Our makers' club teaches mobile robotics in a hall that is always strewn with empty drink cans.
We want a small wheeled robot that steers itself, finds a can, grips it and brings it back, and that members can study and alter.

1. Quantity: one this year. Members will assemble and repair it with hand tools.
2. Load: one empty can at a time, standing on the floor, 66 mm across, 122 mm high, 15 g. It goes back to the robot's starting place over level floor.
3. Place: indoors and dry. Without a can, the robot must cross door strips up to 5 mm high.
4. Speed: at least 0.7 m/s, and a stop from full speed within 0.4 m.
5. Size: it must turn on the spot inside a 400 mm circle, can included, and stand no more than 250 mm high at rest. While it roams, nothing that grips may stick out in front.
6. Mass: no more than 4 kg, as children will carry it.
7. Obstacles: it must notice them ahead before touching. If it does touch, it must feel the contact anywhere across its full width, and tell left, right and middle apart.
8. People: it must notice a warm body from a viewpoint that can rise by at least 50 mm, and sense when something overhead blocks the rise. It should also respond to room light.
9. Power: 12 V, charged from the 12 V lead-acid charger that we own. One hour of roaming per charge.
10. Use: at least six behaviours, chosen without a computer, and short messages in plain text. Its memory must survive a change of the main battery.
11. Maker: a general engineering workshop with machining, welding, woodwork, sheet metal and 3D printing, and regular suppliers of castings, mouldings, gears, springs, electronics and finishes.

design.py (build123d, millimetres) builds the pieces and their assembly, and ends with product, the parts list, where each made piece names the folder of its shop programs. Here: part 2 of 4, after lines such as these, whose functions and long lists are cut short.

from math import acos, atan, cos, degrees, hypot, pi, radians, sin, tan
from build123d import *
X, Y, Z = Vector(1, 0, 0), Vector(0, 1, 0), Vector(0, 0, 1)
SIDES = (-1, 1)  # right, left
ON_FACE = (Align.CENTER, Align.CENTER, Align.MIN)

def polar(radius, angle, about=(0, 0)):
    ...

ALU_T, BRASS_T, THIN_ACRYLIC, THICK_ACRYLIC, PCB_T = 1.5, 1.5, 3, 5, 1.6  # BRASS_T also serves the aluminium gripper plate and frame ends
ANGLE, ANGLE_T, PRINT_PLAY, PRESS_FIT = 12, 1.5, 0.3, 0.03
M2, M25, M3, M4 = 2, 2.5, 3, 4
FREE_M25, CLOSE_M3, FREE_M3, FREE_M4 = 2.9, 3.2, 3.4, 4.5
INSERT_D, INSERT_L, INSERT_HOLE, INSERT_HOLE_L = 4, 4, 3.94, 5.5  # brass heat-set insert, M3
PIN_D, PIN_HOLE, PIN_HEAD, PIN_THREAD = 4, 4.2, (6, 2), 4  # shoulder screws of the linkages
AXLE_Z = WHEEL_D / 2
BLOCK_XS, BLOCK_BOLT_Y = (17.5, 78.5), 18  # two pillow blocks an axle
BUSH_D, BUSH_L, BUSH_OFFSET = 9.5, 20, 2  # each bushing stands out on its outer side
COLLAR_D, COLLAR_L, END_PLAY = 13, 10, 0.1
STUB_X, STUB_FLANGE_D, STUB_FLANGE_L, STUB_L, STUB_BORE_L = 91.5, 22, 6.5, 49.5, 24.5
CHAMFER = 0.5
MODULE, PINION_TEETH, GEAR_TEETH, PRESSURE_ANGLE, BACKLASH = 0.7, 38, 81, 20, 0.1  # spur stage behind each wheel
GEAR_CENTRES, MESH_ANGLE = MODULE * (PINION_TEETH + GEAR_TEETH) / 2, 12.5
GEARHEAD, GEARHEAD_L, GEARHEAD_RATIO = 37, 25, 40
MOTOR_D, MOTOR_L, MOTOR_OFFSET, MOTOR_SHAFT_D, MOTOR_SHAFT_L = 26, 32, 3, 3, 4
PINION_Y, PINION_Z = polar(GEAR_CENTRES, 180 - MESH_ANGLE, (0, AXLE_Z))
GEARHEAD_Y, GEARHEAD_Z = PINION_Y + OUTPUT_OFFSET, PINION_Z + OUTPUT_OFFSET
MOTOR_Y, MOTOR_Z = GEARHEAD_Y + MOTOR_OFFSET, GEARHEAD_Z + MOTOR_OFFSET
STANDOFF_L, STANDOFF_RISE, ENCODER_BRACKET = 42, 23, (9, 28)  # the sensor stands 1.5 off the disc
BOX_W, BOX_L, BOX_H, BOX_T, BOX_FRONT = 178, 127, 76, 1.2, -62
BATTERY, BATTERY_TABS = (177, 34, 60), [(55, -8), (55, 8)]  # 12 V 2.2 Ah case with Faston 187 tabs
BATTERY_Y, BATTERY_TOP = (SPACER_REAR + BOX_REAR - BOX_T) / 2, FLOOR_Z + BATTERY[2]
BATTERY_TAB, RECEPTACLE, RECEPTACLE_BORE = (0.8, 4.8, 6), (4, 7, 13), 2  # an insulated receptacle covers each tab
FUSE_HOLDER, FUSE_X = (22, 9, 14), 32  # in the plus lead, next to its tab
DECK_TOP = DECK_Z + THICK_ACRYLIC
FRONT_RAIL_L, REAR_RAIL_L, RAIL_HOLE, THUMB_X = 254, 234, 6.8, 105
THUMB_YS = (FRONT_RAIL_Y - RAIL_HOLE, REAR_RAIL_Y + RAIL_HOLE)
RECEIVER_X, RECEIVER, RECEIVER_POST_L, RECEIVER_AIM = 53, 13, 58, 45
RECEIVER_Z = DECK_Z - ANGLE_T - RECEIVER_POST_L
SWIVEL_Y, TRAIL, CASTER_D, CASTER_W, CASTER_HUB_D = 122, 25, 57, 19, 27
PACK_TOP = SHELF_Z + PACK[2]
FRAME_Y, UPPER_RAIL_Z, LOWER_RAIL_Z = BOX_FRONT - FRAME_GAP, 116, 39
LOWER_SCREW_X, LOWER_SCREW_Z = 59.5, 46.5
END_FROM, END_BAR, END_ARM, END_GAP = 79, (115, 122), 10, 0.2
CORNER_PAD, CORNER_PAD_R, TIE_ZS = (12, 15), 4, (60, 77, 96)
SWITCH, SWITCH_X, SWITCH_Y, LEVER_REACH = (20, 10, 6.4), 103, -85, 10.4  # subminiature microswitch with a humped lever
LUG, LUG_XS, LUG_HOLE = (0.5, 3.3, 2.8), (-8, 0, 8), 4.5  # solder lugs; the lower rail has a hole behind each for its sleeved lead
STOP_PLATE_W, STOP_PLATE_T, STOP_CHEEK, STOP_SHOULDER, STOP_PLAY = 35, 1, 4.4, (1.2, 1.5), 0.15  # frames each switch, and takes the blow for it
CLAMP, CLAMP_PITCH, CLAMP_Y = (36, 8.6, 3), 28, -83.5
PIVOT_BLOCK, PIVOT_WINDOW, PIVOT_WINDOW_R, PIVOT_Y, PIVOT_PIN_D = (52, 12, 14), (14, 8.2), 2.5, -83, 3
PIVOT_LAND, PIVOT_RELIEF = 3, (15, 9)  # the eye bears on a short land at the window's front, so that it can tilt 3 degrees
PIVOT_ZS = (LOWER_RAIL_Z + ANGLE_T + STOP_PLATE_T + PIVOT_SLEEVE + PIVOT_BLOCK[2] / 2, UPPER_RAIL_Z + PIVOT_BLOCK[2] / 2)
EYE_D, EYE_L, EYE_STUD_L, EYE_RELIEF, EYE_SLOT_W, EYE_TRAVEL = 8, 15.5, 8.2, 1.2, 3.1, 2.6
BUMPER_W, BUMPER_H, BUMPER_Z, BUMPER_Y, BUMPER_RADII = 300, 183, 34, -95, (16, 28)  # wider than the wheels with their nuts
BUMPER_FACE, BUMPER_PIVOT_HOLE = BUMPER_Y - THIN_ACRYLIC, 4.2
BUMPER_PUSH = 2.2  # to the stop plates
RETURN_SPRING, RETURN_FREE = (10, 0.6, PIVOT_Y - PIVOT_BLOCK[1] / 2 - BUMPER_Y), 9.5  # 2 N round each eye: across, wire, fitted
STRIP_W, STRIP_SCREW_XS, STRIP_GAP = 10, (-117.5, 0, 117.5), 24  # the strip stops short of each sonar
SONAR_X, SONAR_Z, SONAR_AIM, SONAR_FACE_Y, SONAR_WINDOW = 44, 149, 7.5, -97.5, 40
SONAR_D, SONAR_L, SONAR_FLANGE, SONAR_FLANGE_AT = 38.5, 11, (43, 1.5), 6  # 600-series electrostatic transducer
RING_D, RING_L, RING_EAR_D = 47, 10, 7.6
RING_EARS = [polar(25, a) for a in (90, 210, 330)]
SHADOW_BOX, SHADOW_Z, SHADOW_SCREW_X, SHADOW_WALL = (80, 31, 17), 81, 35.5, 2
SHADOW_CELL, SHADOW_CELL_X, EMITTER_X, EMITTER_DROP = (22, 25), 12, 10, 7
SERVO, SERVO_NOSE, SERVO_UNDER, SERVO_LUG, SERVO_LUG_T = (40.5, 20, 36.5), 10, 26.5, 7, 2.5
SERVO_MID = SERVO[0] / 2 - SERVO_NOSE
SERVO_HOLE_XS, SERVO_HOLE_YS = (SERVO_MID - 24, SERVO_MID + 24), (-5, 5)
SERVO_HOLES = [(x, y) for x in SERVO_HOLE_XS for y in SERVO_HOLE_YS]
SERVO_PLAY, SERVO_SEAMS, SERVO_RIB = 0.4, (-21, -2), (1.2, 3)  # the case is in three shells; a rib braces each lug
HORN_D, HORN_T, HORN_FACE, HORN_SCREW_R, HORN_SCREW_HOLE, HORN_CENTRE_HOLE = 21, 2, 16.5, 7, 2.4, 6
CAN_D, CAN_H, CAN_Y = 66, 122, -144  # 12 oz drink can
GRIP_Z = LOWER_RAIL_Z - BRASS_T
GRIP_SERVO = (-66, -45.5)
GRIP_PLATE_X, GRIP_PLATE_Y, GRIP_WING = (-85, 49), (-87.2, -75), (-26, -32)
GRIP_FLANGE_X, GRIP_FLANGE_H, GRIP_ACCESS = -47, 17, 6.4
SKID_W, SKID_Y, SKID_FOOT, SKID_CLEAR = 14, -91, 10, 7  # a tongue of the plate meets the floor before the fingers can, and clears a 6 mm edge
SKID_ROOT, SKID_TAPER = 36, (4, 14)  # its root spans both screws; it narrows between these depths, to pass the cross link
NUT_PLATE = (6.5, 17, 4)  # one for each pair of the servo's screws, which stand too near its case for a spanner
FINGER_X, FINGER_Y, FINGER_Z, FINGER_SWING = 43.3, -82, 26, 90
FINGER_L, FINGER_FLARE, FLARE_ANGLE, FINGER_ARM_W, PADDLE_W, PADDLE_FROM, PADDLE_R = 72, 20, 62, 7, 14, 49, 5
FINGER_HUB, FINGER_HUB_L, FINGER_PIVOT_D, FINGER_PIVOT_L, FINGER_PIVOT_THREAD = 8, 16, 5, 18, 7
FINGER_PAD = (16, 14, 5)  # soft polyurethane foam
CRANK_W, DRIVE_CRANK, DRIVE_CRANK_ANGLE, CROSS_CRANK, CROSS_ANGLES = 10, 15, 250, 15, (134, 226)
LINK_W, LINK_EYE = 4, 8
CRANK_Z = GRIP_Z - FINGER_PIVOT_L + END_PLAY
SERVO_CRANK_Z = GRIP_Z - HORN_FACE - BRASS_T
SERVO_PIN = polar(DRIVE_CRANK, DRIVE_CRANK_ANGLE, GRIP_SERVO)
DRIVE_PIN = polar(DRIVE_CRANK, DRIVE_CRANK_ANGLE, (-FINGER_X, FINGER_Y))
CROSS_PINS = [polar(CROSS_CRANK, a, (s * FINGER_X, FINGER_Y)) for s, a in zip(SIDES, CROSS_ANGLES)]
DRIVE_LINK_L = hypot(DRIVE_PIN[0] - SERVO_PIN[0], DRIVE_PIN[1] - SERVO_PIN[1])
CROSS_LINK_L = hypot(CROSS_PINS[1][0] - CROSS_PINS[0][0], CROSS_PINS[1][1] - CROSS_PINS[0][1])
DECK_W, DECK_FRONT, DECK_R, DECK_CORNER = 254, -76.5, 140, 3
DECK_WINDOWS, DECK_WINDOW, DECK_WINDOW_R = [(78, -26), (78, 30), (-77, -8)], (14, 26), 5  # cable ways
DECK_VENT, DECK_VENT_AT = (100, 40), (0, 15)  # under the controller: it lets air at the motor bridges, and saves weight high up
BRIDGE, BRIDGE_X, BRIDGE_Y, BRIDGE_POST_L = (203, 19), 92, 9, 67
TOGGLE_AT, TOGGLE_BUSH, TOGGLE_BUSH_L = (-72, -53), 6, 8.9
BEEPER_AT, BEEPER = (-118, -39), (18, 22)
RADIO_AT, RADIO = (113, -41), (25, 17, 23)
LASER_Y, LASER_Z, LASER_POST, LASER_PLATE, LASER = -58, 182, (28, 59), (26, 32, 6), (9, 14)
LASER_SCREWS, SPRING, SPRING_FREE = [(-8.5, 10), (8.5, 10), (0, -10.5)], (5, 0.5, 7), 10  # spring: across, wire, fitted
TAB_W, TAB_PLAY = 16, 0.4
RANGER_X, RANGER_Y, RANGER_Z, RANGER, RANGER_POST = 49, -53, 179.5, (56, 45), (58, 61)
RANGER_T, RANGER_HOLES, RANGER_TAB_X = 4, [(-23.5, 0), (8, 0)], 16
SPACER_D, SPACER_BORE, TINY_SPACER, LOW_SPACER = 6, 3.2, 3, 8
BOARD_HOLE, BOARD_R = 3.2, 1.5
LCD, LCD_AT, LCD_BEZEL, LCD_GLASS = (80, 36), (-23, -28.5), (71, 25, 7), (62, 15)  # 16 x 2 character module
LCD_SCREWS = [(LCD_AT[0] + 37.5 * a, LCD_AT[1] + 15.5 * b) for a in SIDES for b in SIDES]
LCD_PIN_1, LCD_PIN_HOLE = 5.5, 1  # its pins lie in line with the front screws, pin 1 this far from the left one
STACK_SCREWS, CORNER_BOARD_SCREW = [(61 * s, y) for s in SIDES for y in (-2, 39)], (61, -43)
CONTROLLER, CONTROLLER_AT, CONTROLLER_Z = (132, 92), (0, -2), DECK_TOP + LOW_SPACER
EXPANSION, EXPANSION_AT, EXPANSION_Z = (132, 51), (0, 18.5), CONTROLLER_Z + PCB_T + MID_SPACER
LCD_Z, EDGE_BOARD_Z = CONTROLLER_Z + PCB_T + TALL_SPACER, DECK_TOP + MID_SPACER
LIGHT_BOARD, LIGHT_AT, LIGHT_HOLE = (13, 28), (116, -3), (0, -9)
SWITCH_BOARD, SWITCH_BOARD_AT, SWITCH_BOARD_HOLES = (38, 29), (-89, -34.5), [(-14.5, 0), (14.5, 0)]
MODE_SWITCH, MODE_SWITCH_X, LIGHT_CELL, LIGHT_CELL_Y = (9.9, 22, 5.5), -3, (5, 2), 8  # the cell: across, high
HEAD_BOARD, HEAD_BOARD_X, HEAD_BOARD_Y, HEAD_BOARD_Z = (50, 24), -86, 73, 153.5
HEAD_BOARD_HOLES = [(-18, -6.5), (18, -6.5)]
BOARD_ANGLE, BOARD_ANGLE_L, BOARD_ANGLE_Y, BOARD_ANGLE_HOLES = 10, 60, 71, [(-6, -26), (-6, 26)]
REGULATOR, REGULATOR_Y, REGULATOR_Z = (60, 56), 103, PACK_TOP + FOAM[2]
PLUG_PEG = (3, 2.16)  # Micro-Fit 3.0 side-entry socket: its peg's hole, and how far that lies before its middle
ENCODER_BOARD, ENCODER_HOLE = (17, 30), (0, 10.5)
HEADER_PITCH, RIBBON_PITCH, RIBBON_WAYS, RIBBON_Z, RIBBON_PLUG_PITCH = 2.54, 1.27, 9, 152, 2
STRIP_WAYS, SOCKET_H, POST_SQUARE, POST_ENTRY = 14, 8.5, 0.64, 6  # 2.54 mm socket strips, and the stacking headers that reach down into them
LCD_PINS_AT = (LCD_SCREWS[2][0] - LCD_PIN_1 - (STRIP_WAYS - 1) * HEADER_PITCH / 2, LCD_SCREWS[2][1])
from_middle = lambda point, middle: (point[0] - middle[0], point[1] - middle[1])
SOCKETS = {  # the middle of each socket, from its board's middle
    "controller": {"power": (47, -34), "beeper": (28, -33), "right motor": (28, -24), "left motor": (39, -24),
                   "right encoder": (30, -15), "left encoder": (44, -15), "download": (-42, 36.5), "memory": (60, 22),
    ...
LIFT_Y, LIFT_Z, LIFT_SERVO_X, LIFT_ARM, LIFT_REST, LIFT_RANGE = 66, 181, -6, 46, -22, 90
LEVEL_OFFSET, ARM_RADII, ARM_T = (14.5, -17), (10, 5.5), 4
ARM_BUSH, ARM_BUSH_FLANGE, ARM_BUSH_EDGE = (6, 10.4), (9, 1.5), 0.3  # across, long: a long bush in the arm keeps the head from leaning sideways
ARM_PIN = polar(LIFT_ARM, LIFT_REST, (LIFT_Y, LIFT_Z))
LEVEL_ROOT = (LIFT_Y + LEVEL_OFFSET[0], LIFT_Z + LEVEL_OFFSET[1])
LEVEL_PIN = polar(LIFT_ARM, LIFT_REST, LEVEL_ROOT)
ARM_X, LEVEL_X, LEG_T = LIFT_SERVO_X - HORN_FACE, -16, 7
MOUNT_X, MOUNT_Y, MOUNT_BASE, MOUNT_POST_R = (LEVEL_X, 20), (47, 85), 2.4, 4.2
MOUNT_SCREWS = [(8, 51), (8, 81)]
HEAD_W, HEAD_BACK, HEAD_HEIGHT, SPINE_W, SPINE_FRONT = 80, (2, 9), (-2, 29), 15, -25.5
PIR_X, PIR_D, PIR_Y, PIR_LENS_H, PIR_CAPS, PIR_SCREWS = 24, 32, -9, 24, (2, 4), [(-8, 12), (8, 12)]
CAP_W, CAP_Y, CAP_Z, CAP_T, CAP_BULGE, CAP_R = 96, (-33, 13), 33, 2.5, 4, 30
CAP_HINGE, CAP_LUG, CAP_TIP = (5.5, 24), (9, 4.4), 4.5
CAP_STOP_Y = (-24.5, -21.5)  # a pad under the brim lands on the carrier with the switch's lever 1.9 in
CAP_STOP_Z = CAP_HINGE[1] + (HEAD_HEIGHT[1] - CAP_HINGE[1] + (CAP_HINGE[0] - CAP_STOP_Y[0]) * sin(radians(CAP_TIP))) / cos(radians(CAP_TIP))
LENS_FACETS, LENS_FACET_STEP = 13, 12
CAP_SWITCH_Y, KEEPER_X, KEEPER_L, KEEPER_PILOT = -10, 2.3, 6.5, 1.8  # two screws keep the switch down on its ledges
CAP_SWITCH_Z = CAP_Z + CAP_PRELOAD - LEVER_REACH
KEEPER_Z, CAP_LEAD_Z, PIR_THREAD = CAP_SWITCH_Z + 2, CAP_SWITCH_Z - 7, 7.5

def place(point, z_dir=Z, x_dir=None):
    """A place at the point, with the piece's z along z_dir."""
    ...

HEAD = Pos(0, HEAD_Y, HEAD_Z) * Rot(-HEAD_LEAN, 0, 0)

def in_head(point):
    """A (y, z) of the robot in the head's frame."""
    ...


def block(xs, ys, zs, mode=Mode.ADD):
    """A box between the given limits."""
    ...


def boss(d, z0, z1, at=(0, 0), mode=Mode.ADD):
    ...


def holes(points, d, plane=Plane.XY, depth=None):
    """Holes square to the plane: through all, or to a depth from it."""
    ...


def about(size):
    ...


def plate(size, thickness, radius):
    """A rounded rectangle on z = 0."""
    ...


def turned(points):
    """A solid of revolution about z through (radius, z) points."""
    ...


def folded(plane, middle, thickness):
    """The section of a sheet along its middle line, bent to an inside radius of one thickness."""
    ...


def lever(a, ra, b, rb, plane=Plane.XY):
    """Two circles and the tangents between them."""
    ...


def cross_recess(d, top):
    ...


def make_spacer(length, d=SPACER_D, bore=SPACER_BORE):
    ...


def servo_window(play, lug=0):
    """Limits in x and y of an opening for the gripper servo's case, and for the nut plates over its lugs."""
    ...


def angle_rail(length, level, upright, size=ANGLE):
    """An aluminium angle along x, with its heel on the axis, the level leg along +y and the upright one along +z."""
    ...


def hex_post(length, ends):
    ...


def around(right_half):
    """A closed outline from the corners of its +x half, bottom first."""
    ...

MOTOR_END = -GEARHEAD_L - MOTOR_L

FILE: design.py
def make_stop_plate():
    """About its switch's middle. The front edge stops the bumper; two shoulders back the switch and leave its lugs free."""
    half, front = STOP_PLATE_W / 2, BUMPER_Y + BUMPER_PUSH - SWITCH_Y
    side, back = (size / 2 + STOP_PLAY for size in SWITCH[:2])
    reach, wall = STOP_SHOULDER
    with BuildPart() as stop:
        with BuildSketch():
            Polygon(*around([(half, front), (half, STOP_CHEEK), (side + wall, STOP_CHEEK), (side + wall, back + wall),
                             (side - reach, back + wall), (side - reach, back), (side, back), (side, -back)]), align=None)
        extrude(amount=STOP_PLATE_T)
        holes([(s * CLAMP_PITCH / 2, CLAMP_Y - SWITCH_Y) for s in SIDES], CLOSE_M3)
    return stop.part


def make_pivot_block():
    with BuildPart() as pivot:
        Box(*PIVOT_BLOCK)
        with BuildSketch(Plane.XZ):
            RectangleRounded(*PIVOT_WINDOW, PIVOT_WINDOW_R)
        extrude(amount=PIVOT_BLOCK[1], both=True, mode=Mode.SUBTRACT)
        with BuildSketch(Plane.XZ.offset(-PIVOT_BLOCK[1] / 2)):
            RectangleRounded(*PIVOT_RELIEF, PIVOT_WINDOW_R)
        extrude(amount=PIVOT_BLOCK[1] - PIVOT_LAND, mode=Mode.SUBTRACT)
        holes([(0, 0)], PIVOT_PIN_D - PRESS_FIT)
        holes([(s * CLAMP_PITCH / 2, CLAMP_Y - PIVOT_Y) for s in SIDES], FREE_M3)
    return pivot.part


EYE_SLOT_AT = BUMPER_Y - PIVOT_Y + EYE_TRAVEL / 2


def make_pivot_eye():
    """Origin at the shoulder that carries the bumper; the slot lets the bumper give as well as rock."""
    r = EYE_D / 2
    with BuildPart() as eye:
        turned([(0, -EYE_L), (r - CHAMFER, -EYE_L), (r, CHAMFER - EYE_L), (r, 0), (M4 / 2, 0), (M4 / 2, EYE_STUD_L - CHAMFER), (M4 / 2 - CHAMFER, EYE_STUD_L), (0, EYE_STUD_L)])
        with BuildSketch(Plane.XZ):
            with Locations((0, EYE_SLOT_AT)):
                SlotOverall(PIVOT_PIN_D + EYE_TRAVEL, EYE_SLOT_W, rotation=90)
        extrude(amount=r, both=True, mode=Mode.SUBTRACT)
    return eye.part


def coil(outer, wire, fitted):
    return make_spacer(fitted, outer, outer - 2 * wire)


def make_return_spring():
    return coil(*RETURN_SPRING)


SONAR_SCREWS = [(s * SONAR_X + x, SONAR_Z + z) for s in SIDES for x, z in RING_EARS]


def make_bumper():
    """Origin at the middle of its lower edge, on its back."""
    low = lambda points: [(x, z - BUMPER_Z) for x, z in points]
    with BuildPart() as bumper:
        with BuildSketch() as outline:
            Rectangle(BUMPER_W, BUMPER_H, align=(Align.CENTER, Align.MIN))
            fillet(outline.vertices().group_by(Axis.Y)[0], BUMPER_RADII[0])
            fillet(outline.vertices().group_by(Axis.Y)[-1], BUMPER_RADII[1])
        extrude(amount=THIN_ACRYLIC)
        holes(low([(s * SONAR_X, SONAR_Z) for s in SIDES]), SONAR_WINDOW)
        holes(low([(0, z) for z in PIVOT_ZS]), BUMPER_PIVOT_HOLE)
        holes(low(SONAR_SCREWS + [(x, SONAR_Z) for x in STRIP_SCREW_XS] + [(s * SHADOW_SCREW_X, SHADOW_Z) for s in SIDES]), CLOSE_M3)
    return bumper.part


def bumper_strip(start, end):
    """A length of the stiffening strip, about its screw."""
    with BuildPart() as strip:
        with BuildSketch():
            with Locations(((start + end) / 2, 0)):
                RectangleRounded(end - start, STRIP_W, 1)
        extrude(amount=THIN_ACRYLIC)
        Hole(CLOSE_M3 / 2)
    return strip.part


def make_outer_strip():
    return bumper_strip(SONAR_X + STRIP_GAP - STRIP_SCREW_XS[2], BUMPER_W / 2 - STRIP_SCREW_XS[2])


def make_middle_strip():
    return bumper_strip(*about(2 * (SONAR_X - STRIP_GAP)))


def make_left_sonar_ring():
    """Its front lies on z = 0; the seat aims the transducer outward."""
    seat = Plane(Pos(0, 0, BUMPER_Y - SONAR_FACE_Y) * Rot(0, SONAR_AIM, 0))
    with BuildPart() as ring:
        with BuildSketch():
            Circle(RING_D / 2)
            with Locations(*RING_EARS):
                Circle(RING_EAR_D / 2)
        extrude(amount=-RING_L)
        holes([(0, 0)], SONAR_FLANGE[0] + 0.5, seat, SONAR_FLANGE_AT + SONAR_FLANGE[1])
        holes([(0, 0)], SONAR_D + 1, seat)
        holes(RING_EARS, FREE_M3)
    return ring.part


def make_right_sonar_ring():
    left = make_left_sonar_ring()
    with BuildPart() as ring:
        add(left)
        mirror(about=Plane.YZ, mode=Mode.REPLACE)
    return ring.part


def make_transducer():
    """Its face lies on z = 0."""
    with BuildPart() as housing:
        boss(SONAR_D, -SONAR_L, 0)
        boss(SONAR_FLANGE[0], -SONAR_FLANGE_AT - SONAR_FLANGE[1], -SONAR_FLANGE_AT)
        boss(SONAR_D - 2.5, -1.5, 0, mode=Mode.SUBTRACT)
        boss(SONAR_D - 5, -SONAR_L, -5, mode=Mode.SUBTRACT)
        block(about(SONAR_D - 3), about(7), (-SONAR_L, 0.5 - SONAR_L))
    return housing.part


def make_transducer_grille():
    with BuildPart() as grille:
        boss(SONAR_D - 2.5, -1.5, -0.3)
        with Locations((0, 0, -0.3)):
            for ring in (1, 2, 3):
                with PolarLocations(4.8 * ring, 6 * ring):
                    Hole(0.6, 0.6)
    return grille.part


def make_shadow_box():
    """Its open front lies on z = 0."""
    wide, high, deep = SHADOW_BOX
    with BuildPart() as box:
        plate((wide, high), -deep, 1.5)
        with BuildSketch():
            with Locations(*[(s * SHADOW_CELL_X, 0) for s in SIDES]):
                RectangleRounded(*SHADOW_CELL, 1.5)
        extrude(amount=SHADOW_WALL - deep, mode=Mode.SUBTRACT)
        holes([(s * SHADOW_SCREW_X, 0) for s in SIDES], INSERT_HOLE, depth=INSERT_HOLE_L + 1)
        holes([(s * EMITTER_X, -EMITTER_DROP) for s in SIDES], 5.1)
    return box.part


def make_led():
    with BuildPart() as led:
        boss(5, 1, 8.6)
        fillet(led.edges().sort_by(Axis.Z)[-1], 2.4)
        boss(5.8, 0, 1)
        block(about(3), about(0.5), (-4, 0))
    return led.part


# ---------------------------------------------------------------- servos and gripper

def make_servo():
    length, width, height = SERVO
    ends, top = (-SERVO_NOSE, length - SERVO_NOSE), height - SERVO_UNDER
    with BuildPart() as case:
        block(ends, about(width), (-SERVO_UNDER, top))
        fillet(case.edges().filter_by(Axis.Z), 1.5)
        for z in SERVO_SEAMS:
            with BuildSketch(Plane.XY.offset(z)):
                with Locations((SERVO_MID, 0)):
                    Rectangle(length + 1, width + 1)
                    RectangleRounded(length - 0.6, width - 0.6, 1.2, mode=Mode.SUBTRACT)
            extrude(amount=0.4, mode=Mode.SUBTRACT)
        block((ends[0] - SERVO_LUG, ends[1] + SERVO_LUG), about(width - 1), (0, SERVO_LUG_T))
        with BuildSketch(Plane.XZ):
            Polygon((ends[0] - SERVO_LUG, SERVO_LUG_T), (ends[1] + SERVO_LUG, SERVO_LUG_T), (ends[1], SERVO_LUG_T + SERVO_RIB[1]), (ends[0], SERVO_LUG_T + SERVO_RIB[1]), align=None)
        extrude(amount=SERVO_RIB[0] / 2, both=True)
        boss(13, top, top + 2)
        boss(5.9, top - 4, top + 2, mode=Mode.SUBTRACT)
        holes(SERVO_HOLES, 4)
    return case.part


def make_servo_horn():
    top = SERVO[2] - SERVO_UNDER
    with BuildPart() as horn:
        boss(5.8, top - 3.9, HORN_FACE)  # 25-tooth spline
        boss(9, top + 2.1, HORN_FACE)
        boss(HORN_D, HORN_FACE - HORN_T, HORN_FACE)
        boss(5, HORN_FACE - 1.5, HORN_FACE, mode=Mode.SUBTRACT)
        holes([polar(HORN_SCREW_R, a) for a in range(0, 360, 60)], 1.6)
    return horn.part


def make_horn_screw():
    """The head of the screw that keeps the horn on its spline."""
    with BuildPart() as head:
        boss(4.8, HORN_FACE - 1.5, HORN_FACE)
        cross_recess(M3, HORN_FACE)
    return head.part


GRIP_SERVO_SCREWS = [(GRIP_SERVO[0] + x, GRIP_SERVO[1] + y) for x, y in SERVO_HOLES]
GRIP_PLATE_HOLES = [(s * FINGER_X, FINGER_Y) for s in SIDES] + [(s * CLAMP_PITCH / 2, CLAMP_Y) for s in SIDES]


def gripper_plate_outline():
    (x0, x1), (y0, y1) = GRIP_PLATE_X, GRIP_PLATE_Y
    return [(x0, y0), (x1, y0), (x1, y1), (GRIP_WING[0], y1), GRIP_WING, (x0, GRIP_WING[1])]


def skid_line():
    """The skid's middle line, (y, z) from the plate's underside."""
    mid = BRASS_T / 2
    foot = SKID_CLEAR + mid - GRIP_Z
    return [(GRIP_PLATE_Y[0], mid), (SKID_Y, mid), (SKID_Y, foot), (SKID_Y + SKID_FOOT, foot)]


def make_gripper_plate():
    mid, front = BRASS_T / 2, GRIP_PLATE_Y[0]
    upright = front - BRASS_T - mid
    with BuildPart() as base:
        with BuildSketch():
            Polygon(*gripper_plate_outline(), align=None)
        extrude(amount=BRASS_T)
        extrude(folded(Plane.YZ.offset(GRIP_PLATE_X[0]), [(front + 5, mid), (upright, mid), (upright, GRIP_FLANGE_H)], BRASS_T), GRIP_FLANGE_X - GRIP_PLATE_X[0], dir=X)
        extrude(folded(Plane.YZ, skid_line(), BRASS_T), SKID_ROOT / 2, both=True)
        for s in SIDES:
            with BuildSketch(Plane.XZ):
                Polygon((s * SKID_ROOT / 2, -SKID_TAPER[0]), (s * SKID_W / 2, -SKID_TAPER[1]), (s * SKID_W / 2, -GRIP_Z), (s * SKID_ROOT / 2, -GRIP_Z), align=None)
            extrude(amount=BRASS_T - SKID_Y, dir=-Y, mode=Mode.SUBTRACT)
        block(*servo_window(SERVO_PLAY), (0, BRASS_T), Mode.SUBTRACT)
        holes(GRIP_PLATE_HOLES + GRIP_SERVO_SCREWS, CLOSE_M3)
        holes([(-LOWER_SCREW_X, LOWER_SCREW_Z - GRIP_Z)], GRIP_ACCESS, Plane.XZ)
    return base.part


def make_nut_plate():
    with BuildPart() as bar:
        plate(NUT_PLATE, NUT_PLATE[2], 2)
        holes([(0, y) for y in SERVO_HOLE_YS], M3)
    return bar.part


def finger_line():
    """A finger's middle line, about its pivot; +y is toward the can."""
    side = (FINGER_HUB + BRASS_T) / 2
    return [(-FINGER_HUB / 2, side), (FINGER_L, side), polar(FINGER_FLARE, -FLARE_ANGLE, (FINGER_L, side))]


def make_finger():
    with BuildPart() as finger:
        extrude(folded(Plane.XY, finger_line(), BRASS_T), PADDLE_W / 2, both=True)
        tip = finger.faces().filter_by(GeomType.PLANE).sort_by(Axis.Y)[0]
        fillet(tip.edges().filter_by(lambda e: e.length < 2 * BRASS_T), PADDLE_R)
        for s in SIDES:
            with BuildSketch(Plane.XZ):
                Polygon((-FINGER_HUB, s * FINGER_ARM_W / 2), (PADDLE_FROM - FINGER_ARM_W, s * FINGER_ARM_W / 2), (PADDLE_FROM, s * PADDLE_W / 2), (-FINGER_HUB, s * PADDLE_W / 2), align=None)
            extrude(amount=FINGER_HUB, both=True, mode=Mode.SUBTRACT)
    return finger.part


def make_finger_hub():
    with BuildPart() as hub:
        Box(FINGER_HUB, FINGER_HUB, FINGER_HUB_L, align=ON_FACE)
        Hole(FINGER_PIVOT_D / 2)
    return hub.part


def make_finger_pad():
    with BuildPart() as pad:
        plate(FINGER_PAD, FINGER_PAD[2], 2)
    return pad.part


def finger_crank(pins):
    arms = [lever((0, 0), CRANK_W / 2, pin, LINK_EYE / 2) for pin in pins]
    with BuildPart() as crank:
        for arm in arms:
            extrude(arm, BRASS_T, dir=Z)
        Hole((FINGER_PIVOT_D + 0.2) / 2)
        holes(pins, M3)
    return crank.part


RIGHT_CRANK_PINS = [polar(DRIVE_CRANK, DRIVE_CRANK_ANGLE), polar(CROSS_CRANK, CROSS_ANGLES[0])]
LEFT_CRANK_PINS = [polar(CROSS_CRANK, CROSS_ANGLES[1])]


def make_right_crank():
    return finger_crank(RIGHT_CRANK_PINS)


def make_left_crank():
    return finger_crank(LEFT_CRANK_PINS)


def horn_holes():
    Hole(HORN_CENTRE_HOLE / 2)
    holes([(s * HORN_SCREW_R, 0) for s in SIDES], HORN_SCREW_HOLE)


def make_servo_crank():
    with BuildPart() as crank:
        extrude(lever((0, 0), HORN_D / 2, (DRIVE_CRANK, 0), LINK_EYE / 2), BRASS_T, dir=Z)
        horn_holes()
        holes([(DRIVE_CRANK, 0)], M3)
    return crank.part


def link(length):
    with BuildPart() as bar:
        with BuildSketch():
            Rectangle(length, LINK_W, align=(Align.MIN, Align.CENTER))
            with Locations((0, 0), (length, 0)):
                Circle(LINK_EYE / 2)
                Circle(PIN_HOLE / 2, mode=Mode.SUBTRACT)
        extrude(amount=BRASS_T)
    return bar.part


def make_drive_link():
    return link(DRIVE_LINK_L)


def make_cross_link():
    return link(CROSS_LINK_L)


def make_level_link():
    return link(LIFT_ARM)


def make_can():
    r, wall = CAN_D / 2, 0.3
    outside = [(0, 9), (20, 4), (23, 0), (25, 0), (r, 9), (r, CAN_H - 15), (27, CAN_H - 3), (27, CAN_H), (25.5, CAN_H), (25, CAN_H - 4), (0, CAN_H - 4)]
    inside = [(0, 10), (24, 4), (r - wall, 9.5), (r - wall, CAN_H - 15.5), (26, CAN_H - 4.5), (0, CAN_H - 4.5)]
    with BuildPart() as can:
        with BuildSketch(Plane.XZ):
            Polygon(*outside, align=None)
            Polygon(*inside, align=None, mode=Mode.SUBTRACT)
        revolve(axis=Axis.Z)
        with BuildSketch(Plane.XY.offset(CAN_H - 5)):
            with Locations((13, -3)):
                Ellipse(8, 11)
        extrude(amount=2, mode=Mode.SUBTRACT)
    return can.part


# ---------------------------------------------------------------- deck

LIGHT_SCREWS = [(s * LIGHT_AT[0], LIGHT_AT[1] + LIGHT_HOLE[1]) for s in SIDES]
EDGE_BOARD_SCREWS = LIGHT_SCREWS + [(SWITCH_BOARD_AT[0] + x, SWITCH_BOARD_AT[1] + y) for x, y in SWITCH_BOARD_HOLES]
BOARD_ANGLE_SCREWS = [(HEAD_BOARD_X + x, BOARD_ANGLE_Y + y) for x, y in BOARD_ANGLE_HOLES]
CONTROLLER_SCREWS = LCD_SCREWS + STACK_SCREWS + [CORNER_BOARD_SCREW]
DECK_BOLTS = [CORNER_BOARD_SCREW] + BOARD_ANGLE_SCREWS + MOUNT_SCREWS


def make_deck():
    with BuildPart() as deck:
        with BuildSketch() as outline:
            Circle(DECK_R)
            Rectangle(DECK_W, 2 * DECK_R, align=(Align.CENTER, Align.MIN), mode=Mode.INTERSECT)
            Rectangle(DECK_W, -DECK_FRONT, align=(Align.CENTER, Align.MAX))
            fillet(outline.vertices().group_by(Axis.Y)[0], DECK_CORNER)
            with Locations(*DECK_WINDOWS):
                RectangleRounded(*DECK_WINDOW, DECK_WINDOW_R, mode=Mode.SUBTRACT)
            with Locations(DECK_VENT_AT):
                RectangleRounded(*DECK_VENT, DECK_WINDOW_R, mode=Mode.SUBTRACT)
            with Locations((0, LASER_Y - THICK_ACRYLIC / 2)):
                Rectangle(TAB_W + TAB_PLAY, THICK_ACRYLIC + TAB_PLAY, mode=Mode.SUBTRACT)
            with Locations(*[(RANGER_X + s * RANGER_TAB_X, RANGER_Y - RANGER_T / 2) for s in SIDES]):
                Rectangle(TAB_W + TAB_PLAY, RANGER_T + TAB_PLAY, mode=Mode.SUBTRACT)
        extrude(amount=THICK_ACRYLIC)
        holes([(s * THUMB_X, y) for s in SIDES for y in THUMB_YS], FREE_M3)
        holes([(s * RECEIVER_X, THUMB_YS[0]) for s in SIDES], 7)
        holes([(s * BRIDGE_X, BRIDGE_Y) for s in SIDES] + LCD_SCREWS + STACK_SCREWS + EDGE_BOARD_SCREWS + DECK_BOLTS, FREE_M3)
        holes([TOGGLE_AT], TOGGLE_BUSH + 0.3)
    return deck.part


def make_bridge():
    with BuildPart() as bridge:
        plate(BRIDGE, THICK_ACRYLIC, 6)
        holes([(s * BRIDGE_X, 0) for s in SIDES], FREE_M3)
    return bridge.part


def make_bridge_post():
    return hex_post(BRIDGE_POST_L, [0, BRIDGE_POST_L])


def upright(size, tab_xs, thickness):
    """A plate that stands on y = 0, with tabs that reach through the deck."""
    with BuildSketch() as outline:
        Rectangle(*size, align=(Align.CENTER, Align.MIN))
        fillet(outline.vertices().group_by(Axis.Y)[-1], 2)
        with Locations(*[(x, 0) for x in tab_xs]):
            Rectangle(TAB_W, THICK_ACRYLIC - 0.2, align=(Align.CENTER, Align.MAX))
    extrude(outline.sketch, thickness)


def make_laser_post():
    with BuildPart() as post:
        upright(LASER_POST, [0], THICK_ACRYLIC)
        holes([(x, z + LASER_Z - DECK_TOP) for x, z in LASER_SCREWS], FREE_M3)
        holes([(0, LASER_Z - DECK_TOP)], 6)
    return post.part


def make_laser_plate():
    with BuildPart() as holder:
        plate(LASER_PLATE, LASER_PLATE[2], 2)
        Hole((LASER[0] + 0.3) / 2)
        holes(LASER_SCREWS, M3)
    return holder.part


def make_laser():
    with BuildPart() as module:
        boss(LASER[0], 3 - LASER[1], 0)
        boss(LASER[0] + 3, 0, 3)
        boss(4, 1, 3, mode=Mode.SUBTRACT)
    return module.part


def make_aiming_spring():
    return coil(*SPRING)


def make_ranger_post():
    with BuildPart() as post:
        upright(RANGER_POST, [s * RANGER_TAB_X for s in SIDES], RANGER_T)
        holes([(x, z + RANGER_Z - DECK_TOP) for x, z in RANGER_HOLES], FREE_M3)
    return post.part


def make_ranger_board():
    """A 6500-series ranging module, about its middle."""
    w, h = RANGER[0] / 2, RANGER[1] / 2
    with BuildPart() as module:
        with BuildSketch():
            Polygon((-w, -h), (10.5, -h), (10.5, 3.5 - h), (13, 3.5 - h), (13, 1), (w, 1), (w, h), (-w, h), align=None)
        extrude(amount=PCB_T)
        holes(RANGER_HOLES, BOARD_HOLE)
    return module.part


def make_ranger_parts():
    """Resonator, two chips, trimmer, socket, transformer and coil, on their common land."""
    parts = [((-27, -20), (11, 21), 4), ((-13, -3), (14, 19), 2), ((-1, 9), (14, 19), 2), ((18, 24), (4, 9), 3),
             ((-19, -2), (0.5, 4.5), 6), ((-18, -9), (-12, -4), 7), ((1, 11), (-19, -5), 7)]
    with BuildPart() as fitted:
        for xs, ys, high in parts:
            block(xs, ys, (PCB_T, PCB_T + high))
        for xs, ys in (((-21, 19), (14.5, 15)), ((18, 18.5), (8, 15)), ((-12, -11.5), (-11, 15)), ((-12, 2), (-11, -10.5))):
            block(xs, ys, (PCB_T, PCB_T + 0.2))
    return fitted.part


def make_toggle_switch():
    top = TOGGLE_BUSH_L - THICK_ACRYLIC
    with BuildPart() as switch:
        block(about(8), about(13), (-10 - THICK_ACRYLIC, -THICK_ACRYLIC))
        block(about(2), about(10), (-13 - THICK_ACRYLIC, -10 - THICK_ACRYLIC))
        boss(TOGGLE_BUSH, -THICK_ACRYLIC, top)
        turned([(0, top), (1.2, top), (1.7, top + 9.5), (1, top + 10.5), (0, top + 10.5)])
    return switch.part


def make_beeper():
    with BuildPart() as beeper:
        boss(BEEPER[0], 0, BEEPER[1])
        fillet(beeper.edges().sort_by(Axis.Z)[-1], 3)
        holes([(0, 0)], 2.5, Plane.XY.offset(BEEPER[1]), 2)
    return beeper.part


def make_radio():
    with BuildPart() as case:
        plate(RADIO, RADIO[2], 1)
    return case.part


def make_radio_top():
    with BuildPart() as top:
        plate((RADIO[0] + 1, RADIO[1] + 1), PCB_T, 1)
    return top.part


def board(size, screws=(), middle=(0, 0)):
    with BuildPart() as bare:
        plate(size, PCB_T, BOARD_R)
        if screws:
            holes([(x - middle[0], y - middle[1]) for x, y in screws], BOARD_HOLE)
    return bare.part


def make_controller_board():
    return board(CONTROLLER, CONTROLLER_SCREWS, CONTROLLER_AT)


def make_expansion_board():
    return board(EXPANSION, STACK_SCREWS, EXPANSION_AT)


def make_light_board():
    return board(LIGHT_BOARD, [LIGHT_HOLE])


def make_switch_board():
    return board(SWITCH_BOARD, SWITCH_BOARD_HOLES)


def make_mode_switch():
    """Eight small slide switches in one case, in a row along y."""
    with BuildPart() as switch:
        Box(*MODE_SWITCH, align=ON_FACE)
        with Locations(*[(0, (k - 3.5) * HEADER_PITCH, MODE_SWITCH[2]) for k in range(8)]):
            Box(4, 1.4, 1.5, mode=Mode.SUBTRACT)
            Box(1.2, 1.2, 1.5)
    return switch.part


def make_light_cell():
    with BuildPart() as cell:
        boss(LIGHT_CELL[0], 0, LIGHT_CELL[1])
    return cell.part


def make_head_board():
    return board(HEAD_BOARD, HEAD_BOARD_HOLES)


def make_regulator_board():
    with BuildPart() as bare:
        add(board(REGULATOR))
        holes([(x, y - PLUG_PEG[1]) for x, y in (SOCKETS["regulator"][name] for name in ("switch", "5 V"))], PLUG_PEG[0])
    return bare.part


def make_encoder_board():
    return board(ENCODER_BOARD, [ENCODER_HOLE])


def pin_row(at=(0, 0)):
    return [(at[0] + (k - (STRIP_WAYS - 1) / 2) * HEADER_PITCH, at[1]) for k in range(STRIP_WAYS)]


def make_socket_strip():
    with BuildPart() as strip:
        Box(STRIP_WAYS * HEADER_PITCH, HEADER_PITCH, SOCKET_H, align=ON_FACE)
        holes(pin_row(), LCD_PIN_HOLE, Plane.XY.offset(SOCKET_H), POST_ENTRY + 0.5)
    return strip.part


def make_stacking_header(gap, tail=0):
    """It hangs from a board's underside on z = 0, and plugs into a socket strip on the board `gap` below."""
    stack = gap - SOCKET_H
    with BuildPart() as header:
        for top in (0, HEADER_PITCH - stack):
            block(about(STRIP_WAYS * HEADER_PITCH), about(HEADER_PITCH), (top - HEADER_PITCH, top))
        with Locations(*[(*at, -stack - POST_ENTRY) for at in pin_row()]):
            Box(POST_SQUARE, POST_SQUARE, POST_ENTRY + stack + tail, align=ON_FACE)
    return header.part

def make_display_board():
    with BuildPart() as module:
        add(board(LCD, LCD_SCREWS, LCD_AT))
        holes(pin_row(from_middle(LCD_PINS_AT, LCD_AT)), LCD_PIN_HOLE)
    return module.part


def make_display_bezel():
    with BuildPart() as bezel:
        plate(LCD_BEZEL, LCD_BEZEL[2], 1)
        block(about(LCD_GLASS[0]), about(LCD_GLASS[1]), (0, LCD_BEZEL[2]), Mode.SUBTRACT)
    return bezel.part


def make_display_glass():
    with BuildPart() as glass:
        Box(*LCD_GLASS, LCD_BEZEL[2] - 0.6, align=ON_FACE)
    return glass.part


def board_angle_holes():
    level = [(y, -x, FREE_M3) for x, y in BOARD_ANGLE_HOLES]
    return level, [(HEAD_BOARD_Y + y - BOARD_ANGLE_Y, HEAD_BOARD_Z + z - DECK_TOP, FREE_M3) for y, z in HEAD_BOARD_HOLES]


def make_board_angle():
    return angle_rail(BOARD_ANGLE_L, *board_angle_holes(), BOARD_ANGLE)


# ---------------------------------------------------------------- head

LIFT_LUG_SCREWS = [(LIFT_Y + y, LIFT_Z - x) for x, y in SERVO_HOLES[2:]]


def make_servo_mount():
    """Origin on the deck, under the lift axis."""
    local = lambda y, z: (y - LIFT_Y, z - DECK_TOP)
    seat, (root_y, root_z) = LIFT_Z - DECK_TOP - SERVO[0] + SERVO_NOSE, local(*LEVEL_ROOT)
    with BuildPart() as mount:
        block(MOUNT_X, [y - LIFT_Y for y in MOUNT_Y], (0, MOUNT_BASE))
        block((LIFT_SERVO_X, MOUNT_X[1]), about(SERVO[1]), (0, seat))
        with BuildSketch(Plane.YZ.offset(LEVEL_X)):
            with Locations((root_y, 0)):
                Rectangle(2 * MOUNT_POST_R, root_z, align=(Align.CENTER, Align.MIN))
            with Locations((root_y, root_z)):
                Circle(MOUNT_POST_R)
        extrude(amount=LEG_T)
        holes([(root_y, root_z)], INSERT_HOLE, Plane.YZ)
        holes([local(*point) for point in LIFT_LUG_SCREWS], INSERT_HOLE, Plane.YZ.offset(LIFT_SERVO_X + INSERT_HOLE_L / 2), INSERT_HOLE_L / 2)
        holes([(x, y - LIFT_Y) for x, y in MOUNT_SCREWS], FREE_M3)
    return mount.part


def make_head_arm():
    with BuildPart() as arm:
        extrude(lever((0, 0), ARM_RADII[0], (LIFT_ARM, 0), ARM_RADII[1]), ARM_T, dir=Z)
        horn_holes()
        holes([(LIFT_ARM, 0)], ARM_BUSH[0] + 0.1)
    return arm.part


def make_arm_bush():
    """Origin under its flange."""
    with BuildPart() as bush:
        boss(ARM_BUSH[0], -ARM_BUSH[1], 0)
        boss(ARM_BUSH_FLANGE[0], 0, ARM_BUSH_FLANGE[1])
        Hole(PIN_D / 2)
        chamfer(bush.edges().group_by(Axis.Z)[0], ARM_BUSH_EDGE)
        chamfer(bush.edges().group_by(Axis.Z)[-1].sort_by(SortBy.RADIUS)[0], ARM_BUSH_EDGE)
    return bush.part


PIR_SCREW_PLACES = [(s * PIR_X + x, z) for s in SIDES for x, z in PIR_SCREWS]
SWITCH_POCKET = (CAP_SWITCH_Y - SWITCH[0] / 2 - 2 * PRINT_PLAY, CAP_SWITCH_Y + SWITCH[0] / 2)


def make_head_carrier():
    upper, lower = in_head(ARM_PIN), in_head(LEVEL_PIN)
    side, bottom = Plane.YZ.offset(LEVEL_X), HEAD_HEIGHT[0]
    shin = lever(upper, 5, lower, 4.5, side)
    with BuildPart() as carrier:
        block(about(HEAD_W), HEAD_BACK, HEAD_HEIGHT)
        block(about(SPINE_W), (SPINE_FRONT, HEAD_BACK[0]), HEAD_HEIGHT)
        extrude(shin, LEG_T, dir=X)
        with BuildSketch(side):
            Polygon((HEAD_BACK[0], bottom), polar(5, 135, upper), lower, polar(4.5, 10, lower), (HEAD_BACK[1], bottom), align=None)
        extrude(amount=LEG_T)
        block(about(SWITCH[2] + 2 * PRINT_PLAY), SWITCH_POCKET, (CAP_SWITCH_Z - SWITCH[1] / 2, HEAD_HEIGHT[1]), Mode.SUBTRACT)
        block(about(LUG[2] + 2), SWITCH_POCKET, (CAP_LEAD_Z - 3, CAP_SWITCH_Z), Mode.SUBTRACT)  # the lugs hang between two ledges
        holes([(0, CAP_LEAD_Z)], 4, Plane.XZ.offset(-HEAD_BACK[1]), HEAD_BACK[1] - SWITCH_POCKET[1])  # switch leads
        holes([upper, lower], INSERT_HOLE, Plane.YZ)
        holes(PIR_SCREW_PLACES, FREE_M3, Plane.XZ)
        holes([(s * PIR_X, 4) for s in SIDES], 5, Plane.XZ)  # sensor leads
        holes([(s * KEEPER_X, KEEPER_Z) for s in SIDES], KEEPER_PILOT, Plane.XZ.offset(-SPINE_FRONT), SWITCH_POCKET[0] - SPINE_FRONT)
        for s in SIDES:
            holes([CAP_HINGE], INSERT_HOLE, Plane.YZ.offset(s * HEAD_W / 2), INSERT_HOLE_L)
    return carrier.part


def pir_outline(d):
    with BuildSketch() as outline:
        with Locations((0, PIR_Y)):
            Circle(d / 2)
            Rectangle(d, d, align=(Align.CENTER, Align.MIN))
        split(bisect_by=Plane.XZ.offset(-HEAD_BACK[0]), keep=Keep.TOP)
    return outline.sketch


def make_heat_sensor():
    with BuildPart() as body:
        extrude(Pos(0, 0, -PIR_CAPS[0]) * pir_outline(PIR_D), PIR_LENS_H + sum(PIR_CAPS), dir=Z)
        block(about(PIR_D), (-PIR_D, -1), (0, PIR_LENS_H), Mode.SUBTRACT)
        block(about(PIR_D - 6), (-6, 0), (0, PIR_LENS_H))
        holes(PIR_SCREWS, M3, Plane.XZ.offset(-HEAD_BACK[0]), PIR_THREAD)
    return body.part


def make_heat_lens():
    with BuildPart() as lens:
        extrude(pir_outline(PIR_D - 0.6), PIR_LENS_H, dir=Z)
        extrude(pir_outline(PIR_D - 2.6), PIR_LENS_H, dir=Z, mode=Mode.SUBTRACT)
        block(about(PIR_D), (-1, PIR_D), (0, PIR_LENS_H), Mode.SUBTRACT)
        with Locations((0, PIR_Y)), PolarLocations(PIR_D / 2 - 0.3, LENS_FACETS, 270 - LENS_FACETS // 2 * LENS_FACET_STEP, LENS_FACETS * LENS_FACET_STEP):
            Box(0.3, 0.3, PIR_LENS_H, align=ON_FACE, mode=Mode.SUBTRACT)
    return lens.part


def make_cap():
    """In the head's frame: a brim on two lugs, with a heel that stops it at rest and a pad that stops it when pressed."""
    (front, rear), half = CAP_Y, CAP_W / 2
    with BuildPart() as cap:
        with BuildSketch(Plane.XY.offset(CAP_Z)) as brim:
            with BuildLine():
                Polyline((half, rear - CAP_BULGE), (half, front), (-half, front), (-half, rear - CAP_BULGE))
                ThreePointArc((-half, rear - CAP_BULGE), (0, rear), (half, rear - CAP_BULGE))
            make_face()
            fillet(brim.vertices().group_by(Axis.Y)[0], CAP_R)
            fillet(brim.vertices().group_by(Axis.Y)[-1], 6)
        extrude(amount=CAP_T)
        chamfer(cap.edges().group_by(Axis.Z)[-1], 0.8)
        for s in SIDES:
            with BuildSketch(Plane.YZ.offset(s * (HEAD_W / 2 + PRINT_PLAY))):
                with Locations(CAP_HINGE):
                    Circle(CAP_LUG[0] / 2)
                    Rectangle(CAP_LUG[0] - 2, CAP_Z - CAP_HINGE[1], align=(Align.CENTER, Align.MIN))
                    Circle((PIN_D + PRINT_PLAY) / 2, mode=Mode.SUBTRACT)
            extrude(amount=s * CAP_LUG[1])
        block(about(SPINE_W), (HEAD_BACK[1] - 1.5, HEAD_BACK[1] + 0.5), (HEAD_HEIGHT[1], CAP_Z))
        block(about(SPINE_W), CAP_STOP_Y, (CAP_STOP_Z, CAP_Z))
    return cap.part


# ---------------------------------------------------------------- places

MESH = Vector(0, -cos(radians(MESH_ANGLE)), sin(radians(MESH_ANGLE)))


def on_axle(s, x):
    """On a wheel's axis, x from the middle, with z outward and x toward the pinion."""
    return place((s * x, 0, AXLE_Z), X * s, MESH)


def on_pinion(s, x):
    """On a gearhead's output, turned so that a gap meets the wheel gear's tooth."""
    return place((s * x, PINION_Y, PINION_Z), X * s, MESH) * Rot(0, 0, 180 / PINION_TEETH)


def on_motor(s, x):
    return place((s * x, MOTOR_Y, MOTOR_Z), X * s)


def radial(at, z, radius):
    """A set screw's place on the +y side of a hub."""
    return at * Pos(0, radius, z) * Rot(-90, 0, 0)


def along(a, b, z):
    """A link from pin a toward pin b, level at height z."""
    return place((*a, z), Z, Vector(b) - Vector(a))


def finger_place(s):
    return place((s * FINGER_X, FINGER_Y, FINGER_Z), Z * -s, -Y)


def corner_place(s, z):
    return place((s * (END_BAR[1] + CORNER_PAD[0] / 2), FRAME_Y - ANGLE_T - CORNER_PAD[1] / 2, z), Z * s, X * s)


def sonar_place(s):
    return place((s * SONAR_X, SONAR_FACE_Y, SONAR_Z), -Y) * Rot(0, s * SONAR_AIM, 0)


def lift_place(x, point):
    """On one of the head's parallel links, with z to the robot's right."""
    return place((x, *point), -X, Vector(0, *polar(1, LIFT_REST)))


GEAR_X = STUB_X + STUB_FLANGE_L
BRACKET_X = BOX_W / 2 - GEARHEAD_L - ALU_T
ENCODER_X, ENCODER_Z = BRACKET_X - STANDOFF_L, GEARHEAD_Z + STANDOFF_RISE
COLLAR_XS = [x + BUSH_OFFSET + way * ((BUSH_L + COLLAR_L) / 2 + END_PLAY) for x, way in zip(BLOCK_XS, (1, -1))]
LOWER_SEAT, UPPER_CENTRE_SEAT = LOWER_RAIL_Z + ANGLE_T, UPPER_RAIL_Z + PIVOT_BLOCK[2]
SWITCH_SEATS = [(x, LOWER_SEAT) for x in (-SWITCH_X, SWITCH_X, 0)] + [(-SWITCH_X, UPPER_RAIL_Z), (SWITCH_X, UPPER_RAIL_Z), (0, UPPER_CENTRE_SEAT)]
SWITCH_PLACES = [place((x, SWITCH_Y, z + SWITCH[2] / 2), -Z if x > 0 else Z, -X if x > 0 else X) for x, z in SWITCH_SEATS]
SWITCH_PLACES += [HEAD * place((0, CAP_SWITCH_Y, CAP_SWITCH_Z), X, -Y)]
CLAMP_SEATS = [(x, z + SWITCH[2]) for x, z in SWITCH_SEATS if (x, z) != (0, LOWER_SEAT)]
STOP_NUT_SEATS = [(x + s * CLAMP_PITCH / 2, z + STOP_PLATE_T) for x, z in SWITCH_SEATS if (x, z) != (0, LOWER_SEAT) for s in SIDES]
CLAMP_SCREWS = [(x + s * CLAMP_PITCH / 2, z) for x, z in SWITCH_SEATS if x for s in SIDES]
SERVO_PLACES = [place((*GRIP_SERVO, GRIP_Z), -Z, X), place((LIFT_SERVO_X, LIFT_Y, LIFT_Z), -X, -Z)]
LINK_PIN_SEATS = [(*SERVO_PIN, SERVO_CRANK_Z)] + [(*at, CRANK_Z) for at in (DRIVE_PIN, *CROSS_PINS)]
HORN_PLACES = [place((*GRIP_SERVO, GRIP_Z), -Z, Vector(polar(1, DRIVE_CRANK_ANGLE))), lift_place(LIFT_SERVO_X, (LIFT_Y, LIFT_Z))]
GEARMOTOR_PLACES = [place((-BOX_W / 2, GEARHEAD_Y, GEARHEAD_Z), -X, -Z), place((BOX_W / 2, GEARHEAD_Y, GEARHEAD_Z), X, -Y)]
RANGER_PLACES = [place((RANGER_X, RANGER_Y - RANGER_T - TINY_SPACER, RANGER_Z), -Y), place((RANGER_X, RANGER_Y + TINY_SPACER, RANGER_Z), Y)]
HEAD_PIN_PLACES = [place((LEVEL_X, *ARM_PIN), -X)] + [HEAD * place((s * HEAD_W / 2, *CAP_HINGE), X * s) for s in SIDES]
CASTER_AXLE = (SWIVEL_Y + TRAIL, CASTER_D / 2)
LASER_PLATE_Y = LASER_Y - THICK_ACRYLIC - SPRING[2]
BOARDS = {
    "controller": Pos(*CONTROLLER_AT, CONTROLLER_Z), "expansion": Pos(*EXPANSION_AT, EXPANSION_Z), "regulator": Pos(0, REGULATOR_Y, REGULATOR_Z),
    "switch": Pos(*SWITCH_BOARD_AT, EDGE_BOARD_Z), "head": place((HEAD_BOARD_X, HEAD_BOARD_Y, HEAD_BOARD_Z), X),
}
LIGHT_PLACES = [Pos(s * LIGHT_AT[0], LIGHT_AT[1], EDGE_BOARD_Z) for s in SIDES]
ENCODER_PLACES = [place((s * (ENCODER_X - PCB_T), MOTOR_Y, ENCODER_Z - ENCODER_HOLE[1]), X * s, Y * s) for s in SIDES]


# ---------------------------------------------------------------- harness

def lead(d, colour, *corners, ends_on=None, held=2):
    """A cable through the corners, bent round each; its last `held` corners move with the body `ends_on`."""
    points = [Vector(c) for c in corners]
    ways = [(b - a).normalized() for a, b in zip(points, points[1:])]
    body = lambda k: ends_on if ends_on and k >= len(points) - held else "frame"
    through = [[body(0), points[0], ways[0]]]
    for k in range(1, len(points) - 1):
        room = min((points[k] - points[j]).length / (1.05 if j in (0, len(points) - 1) else 2.1) for j in (k - 1, k + 1))
        back = min(room, 5 * d * tan(radians(ways[k - 1].get_angle(ways[k]) / 2)))
        through += [[body(k), points[k] - ways[k - 1] * back, ways[k - 1]], [body(k), points[k] + ways[k] * back, ways[k]]]
    through.append([body(len(points) - 1), points[-1], ways[-1]])
    return {"d": d, "finish": colour + " plastic", "through": [[on, [round(v, 2) for v in at], [round(v, 3) for v in way]] for on, at, way in through]}


def loom(d, colours, *corners, across=X, **ends):
    """Cores side by side through the corners; at the last corner they lie along `across`."""
    points = [Vector(c) for c in reversed(corners)]
    ways = [(b - a).normalized() for a, b in zip(points, points[1:])]
    sides = [across]
    for before, after in zip(ways, ways[1:] + ways[-1:]):
        mitre = before + after
        sides.append(sides[-1] - before * (sides[-1].dot(mitre) / before.dot(mitre)))
    return [lead(d, colour, *[p + side * d * (k - (len(colours) - 1) / 2) for p, side in zip(points, sides)][::-1], **ends) for k, colour in enumerate(colours)]


PAIR, SIGNAL, SERVO_LEAD = ("red", "black"), ("red", "black", "yellow"), ("brown", "red", "orange")


def plug(at, point, rise):
    """A socket on the board placed at `at`, and the corner `rise` above it."""
    return [(at * Pos(*point, z)).position for z in (PCB_T, PCB_T + rise)]


def into(name, socket, rise=20, aside=(0, 0)):
    x, y = SOCKETS[name][socket]
    return plug(BOARDS[name], (x + aside[0], y + aside[1]), rise)[::-1]


def through_deck(x, y, low, end):
    """Up from height `low` through a window in the deck, and over into a socket."""
    return [(x, y, low), (x, y, end[0].Z), *end]


def from_regulator(socket, run, aside=0):
    x, z = SOCKETS["regulator"][socket][0] + aside, REGULATOR_Z + PCB_T + 3
    return [(x, REGULATOR_Y + SOCKETS["regulator"][socket][1] - 2, z), (x, REGULATOR_Y - REGULATOR[1] / 2 - run, z)]


def supply_leads():
    plus, minus = [Vector(x, BATTERY_Y + y, BATTERY_TOP + BATTERY_TAB[2]) for x, y in BATTERY_TABS]
    rise = Z * (RECEPTACLE[2] - BATTERY_TAB[2] + 8)
    fuse = [Vector(FUSE_X + s * FUSE_HOLDER[0] / 2, plus.Y, BATTERY_TOP + 3.5) for s in SIDES]
    leads = [lead(1.6, "red", plus, plus + rise, plus + rise - X * 8, fuse[1] + X * 5, fuse[1]),
             lead(1.6, "red", *from_regulator("battery", 8, 2.5), (12, 50, 109), fuse[0] - X * 9, fuse[0]),
             lead(1.6, "black", *from_regulator("battery", 14, -2.5), minus + rise - X * 12, minus + rise, minus)]
    leads += [lead(1.6, "red", *from_regulator("switch", 30, s * 1.5), (TOGGLE_AT[0] + s, -10, 124.5), (TOGGLE_AT[0] + s, TOGGLE_AT[1] + 5, 124.5)) for s in SIDES]
    leads += [lead(1.6, colour, *from_regulator("12 V", 25, k * 4), *through_deck(77 + 2 * k, -35, 126, into("controller", "power", 24, (k * 4, 0))))
              for k, colour in zip((-1, 0), ("red", "black"))]
    leads += [lead(1.6, colour, *from_regulator("5 V", 20, k * 3), *through_deck(77 - 2 * k, 33, 124, into("expansion", "supply", 24, (-k * 3, 0))))
              for k, colour in zip((1, 0), ("orange", "black"))]
    # the memory's lead hangs in two loops beside the pack, so that it can stay plugged in while the deck lies beside the robot
    slack = [(x, y, z) for x, ys in ((52, (114, 100)), (66, (100, 86))) for y, zs in zip(ys, ((118, 72), (72, 118))) for z in zs]
    return leads + loom(1, ("brown", "black"), (35, 114, PACK_TOP), (35, 114, 118), *slack, *through_deck(74, 40, 118, into("controller", "memory", 8)))


def drive_leads():
    leads = []
    for s, side, at in zip(SIDES, ("right", "left"), ENCODER_PLACES):
        terminal = (s * (BOX_W / 2 + MOTOR_END + 4), *polar(MOTOR_D / 2, 55, (MOTOR_Y, MOTOR_Z)))
        leads += loom(1.4, PAIR, terminal, (*terminal[:2], 124 + 2 * s), *through_deck(77 + 3 * s, -29, 124 + 2 * s, into("controller", side + " motor", 23 - 3 * s)))
        start, bend = ((at * Pos(*SOCKETS["encoder"]["out"], z)).position for z in (0, -15))
        leads += loom(1, SIGNAL, start, bend, (bend.X, bend.Y, 130), *through_deck(76 + 2 * s, -23, 130, into("controller", side + " encoder", 21 - 3 * s)))
    servo = (GRIP_SERVO[0] - SERVO_NOSE + SERVO[0], GRIP_SERVO[1], GRIP_Z + SERVO_UNDER - 5)
    leads += loom(1.2, SERVO_LEAD, servo, (-14, *servo[1:]), (-14, servo[1], 118), *through_deck(81, -16, 118, into("expansion", "gripper servo")))
    servo = (LIFT_SERVO_X + SERVO_UNDER, LIFT_Y, LIFT_Z + 5)
    return leads + loom(1.2, SERVO_LEAD, servo, (34, *servo[1:]), *into("expansion", "lift servo"))


def bumper_leads():
    lug_y, upper, lower = SWITCH_Y + SWITCH[1] / 2 + LUG[1], UPPER_RAIL_Z + SWITCH[2] / 2, LOWER_SEAT + SWITCH[2] / 2
    centre, lug = UPPER_CENTRE_SEAT + SWITCH[2] / 2, LUG_XS[2]
    outside = SWITCH_X + lug
    rise = lambda x, z, y=-69: [(x, lug_y, lower), (x, y, lower), (x, y, z)]  # from a lower switch, back through the rail
    leads = [lead(1, "black", *rise(x, z), (x, lug_y, z)) for x, z in ((lug - SWITCH_X, upper), (SWITCH_X - lug, upper), (lug, centre - 0.4))]
    leads += [lead(1, "white", *rise(s * 0.5 - lug, 56, -70.5), *rise(s * (outside - 0.5), 56, -70.5)[::-1]) for s in SIDES]  # the three pairs' return
    leads.append(lead(1, "white", *rise(outside + 0.5, 80), (outside, -65, upper - 1.5), (66, -65, upper - 1.5), (66, -46, upper - 1.5),
                      *through_deck(72.5, -19, upper - 1.5, into("expansion", "bumper", 15, (-3.75, 0)))))
    for s, aside in zip(SIDES, (-1.25, 3.75)):
        x = s * outside
        leads.append(lead(1.2, "black", (x, lug_y, upper), (x, -67, upper), (s * 68, -67, upper), (s * 68, -48, upper), *through_deck(78 + s, -19, upper, into("expansion", "bumper", 15, (aside, 0)))))
    leads.append(lead(1, "black", (-lug, lug_y, centre - 0.4), (-lug, -69, centre - 0.4), (-lug, -69, upper + 1), (-lug, -48, upper + 1),
                      *through_deck(74, -16, upper + 1, into("expansion", "bumper", 15, (1.25, 0)))))
    for s, side, window in zip(SIDES, ("right", "left"), ((-77, -6), (77, 21))):
        back = [(*polar(r, 90 + s * RECEIVER_AIM, (s * RECEIVER_X, THUMB_YS[0])), RECEIVER_Z - 6) for r in (RECEIVER / 2, 16)]
        leads += loom(1, SIGNAL, *back, (*back[1][:2], 116), *through_deck(*window, 122, into("expansion", side + " receiver", 24)))
    pins, (inner, outer) = (BUMPER_Y + SHADOW_BOX[2] + 5, SHADOW_Z - EMITTER_DROP), (EMITTER_X + s * HEADER_PITCH / 2 for s in SIDES)
    for s in SIDES:
        leads.append(lead(1.4, "white", *through_deck(80 + s, 25, 128, into("expansion", "emitters", 27, (s * 1.25, 0)))[::-1], (s * outer, -54, 128),
                          (s * outer, -54, pins[1]), (s * outer, *pins), ends_on="bumper"))
    leads.append(lead(1, "white", (-inner, *pins), (-inner, pins[0] + 5, pins[1]), (inner, pins[0] + 5, pins[1]), (inner, *pins), ends_on="bumper", held=4))
    backs = [[(sonar_place(s) * Pos(0, 0, -SONAR_L - z)).position for z in (10, 0)] for s in SIDES]  # a thin coaxial lead to each
    for s, module, back in zip(SIDES, RANGER_PLACES, backs):  # the front module serves the right sonar, the rear one the left
        x, y, _ = (module * Pos(s * RANGER[0] / 2, 0, PCB_T / 2)).position
        leads.append(lead(1.2, "black", (x, y, 170), (x + 5 * s, y, 170), (x + 5 * s, y, 146), (x + 5 * s, -74, 146), *back, ends_on="bumper"))
    return leads
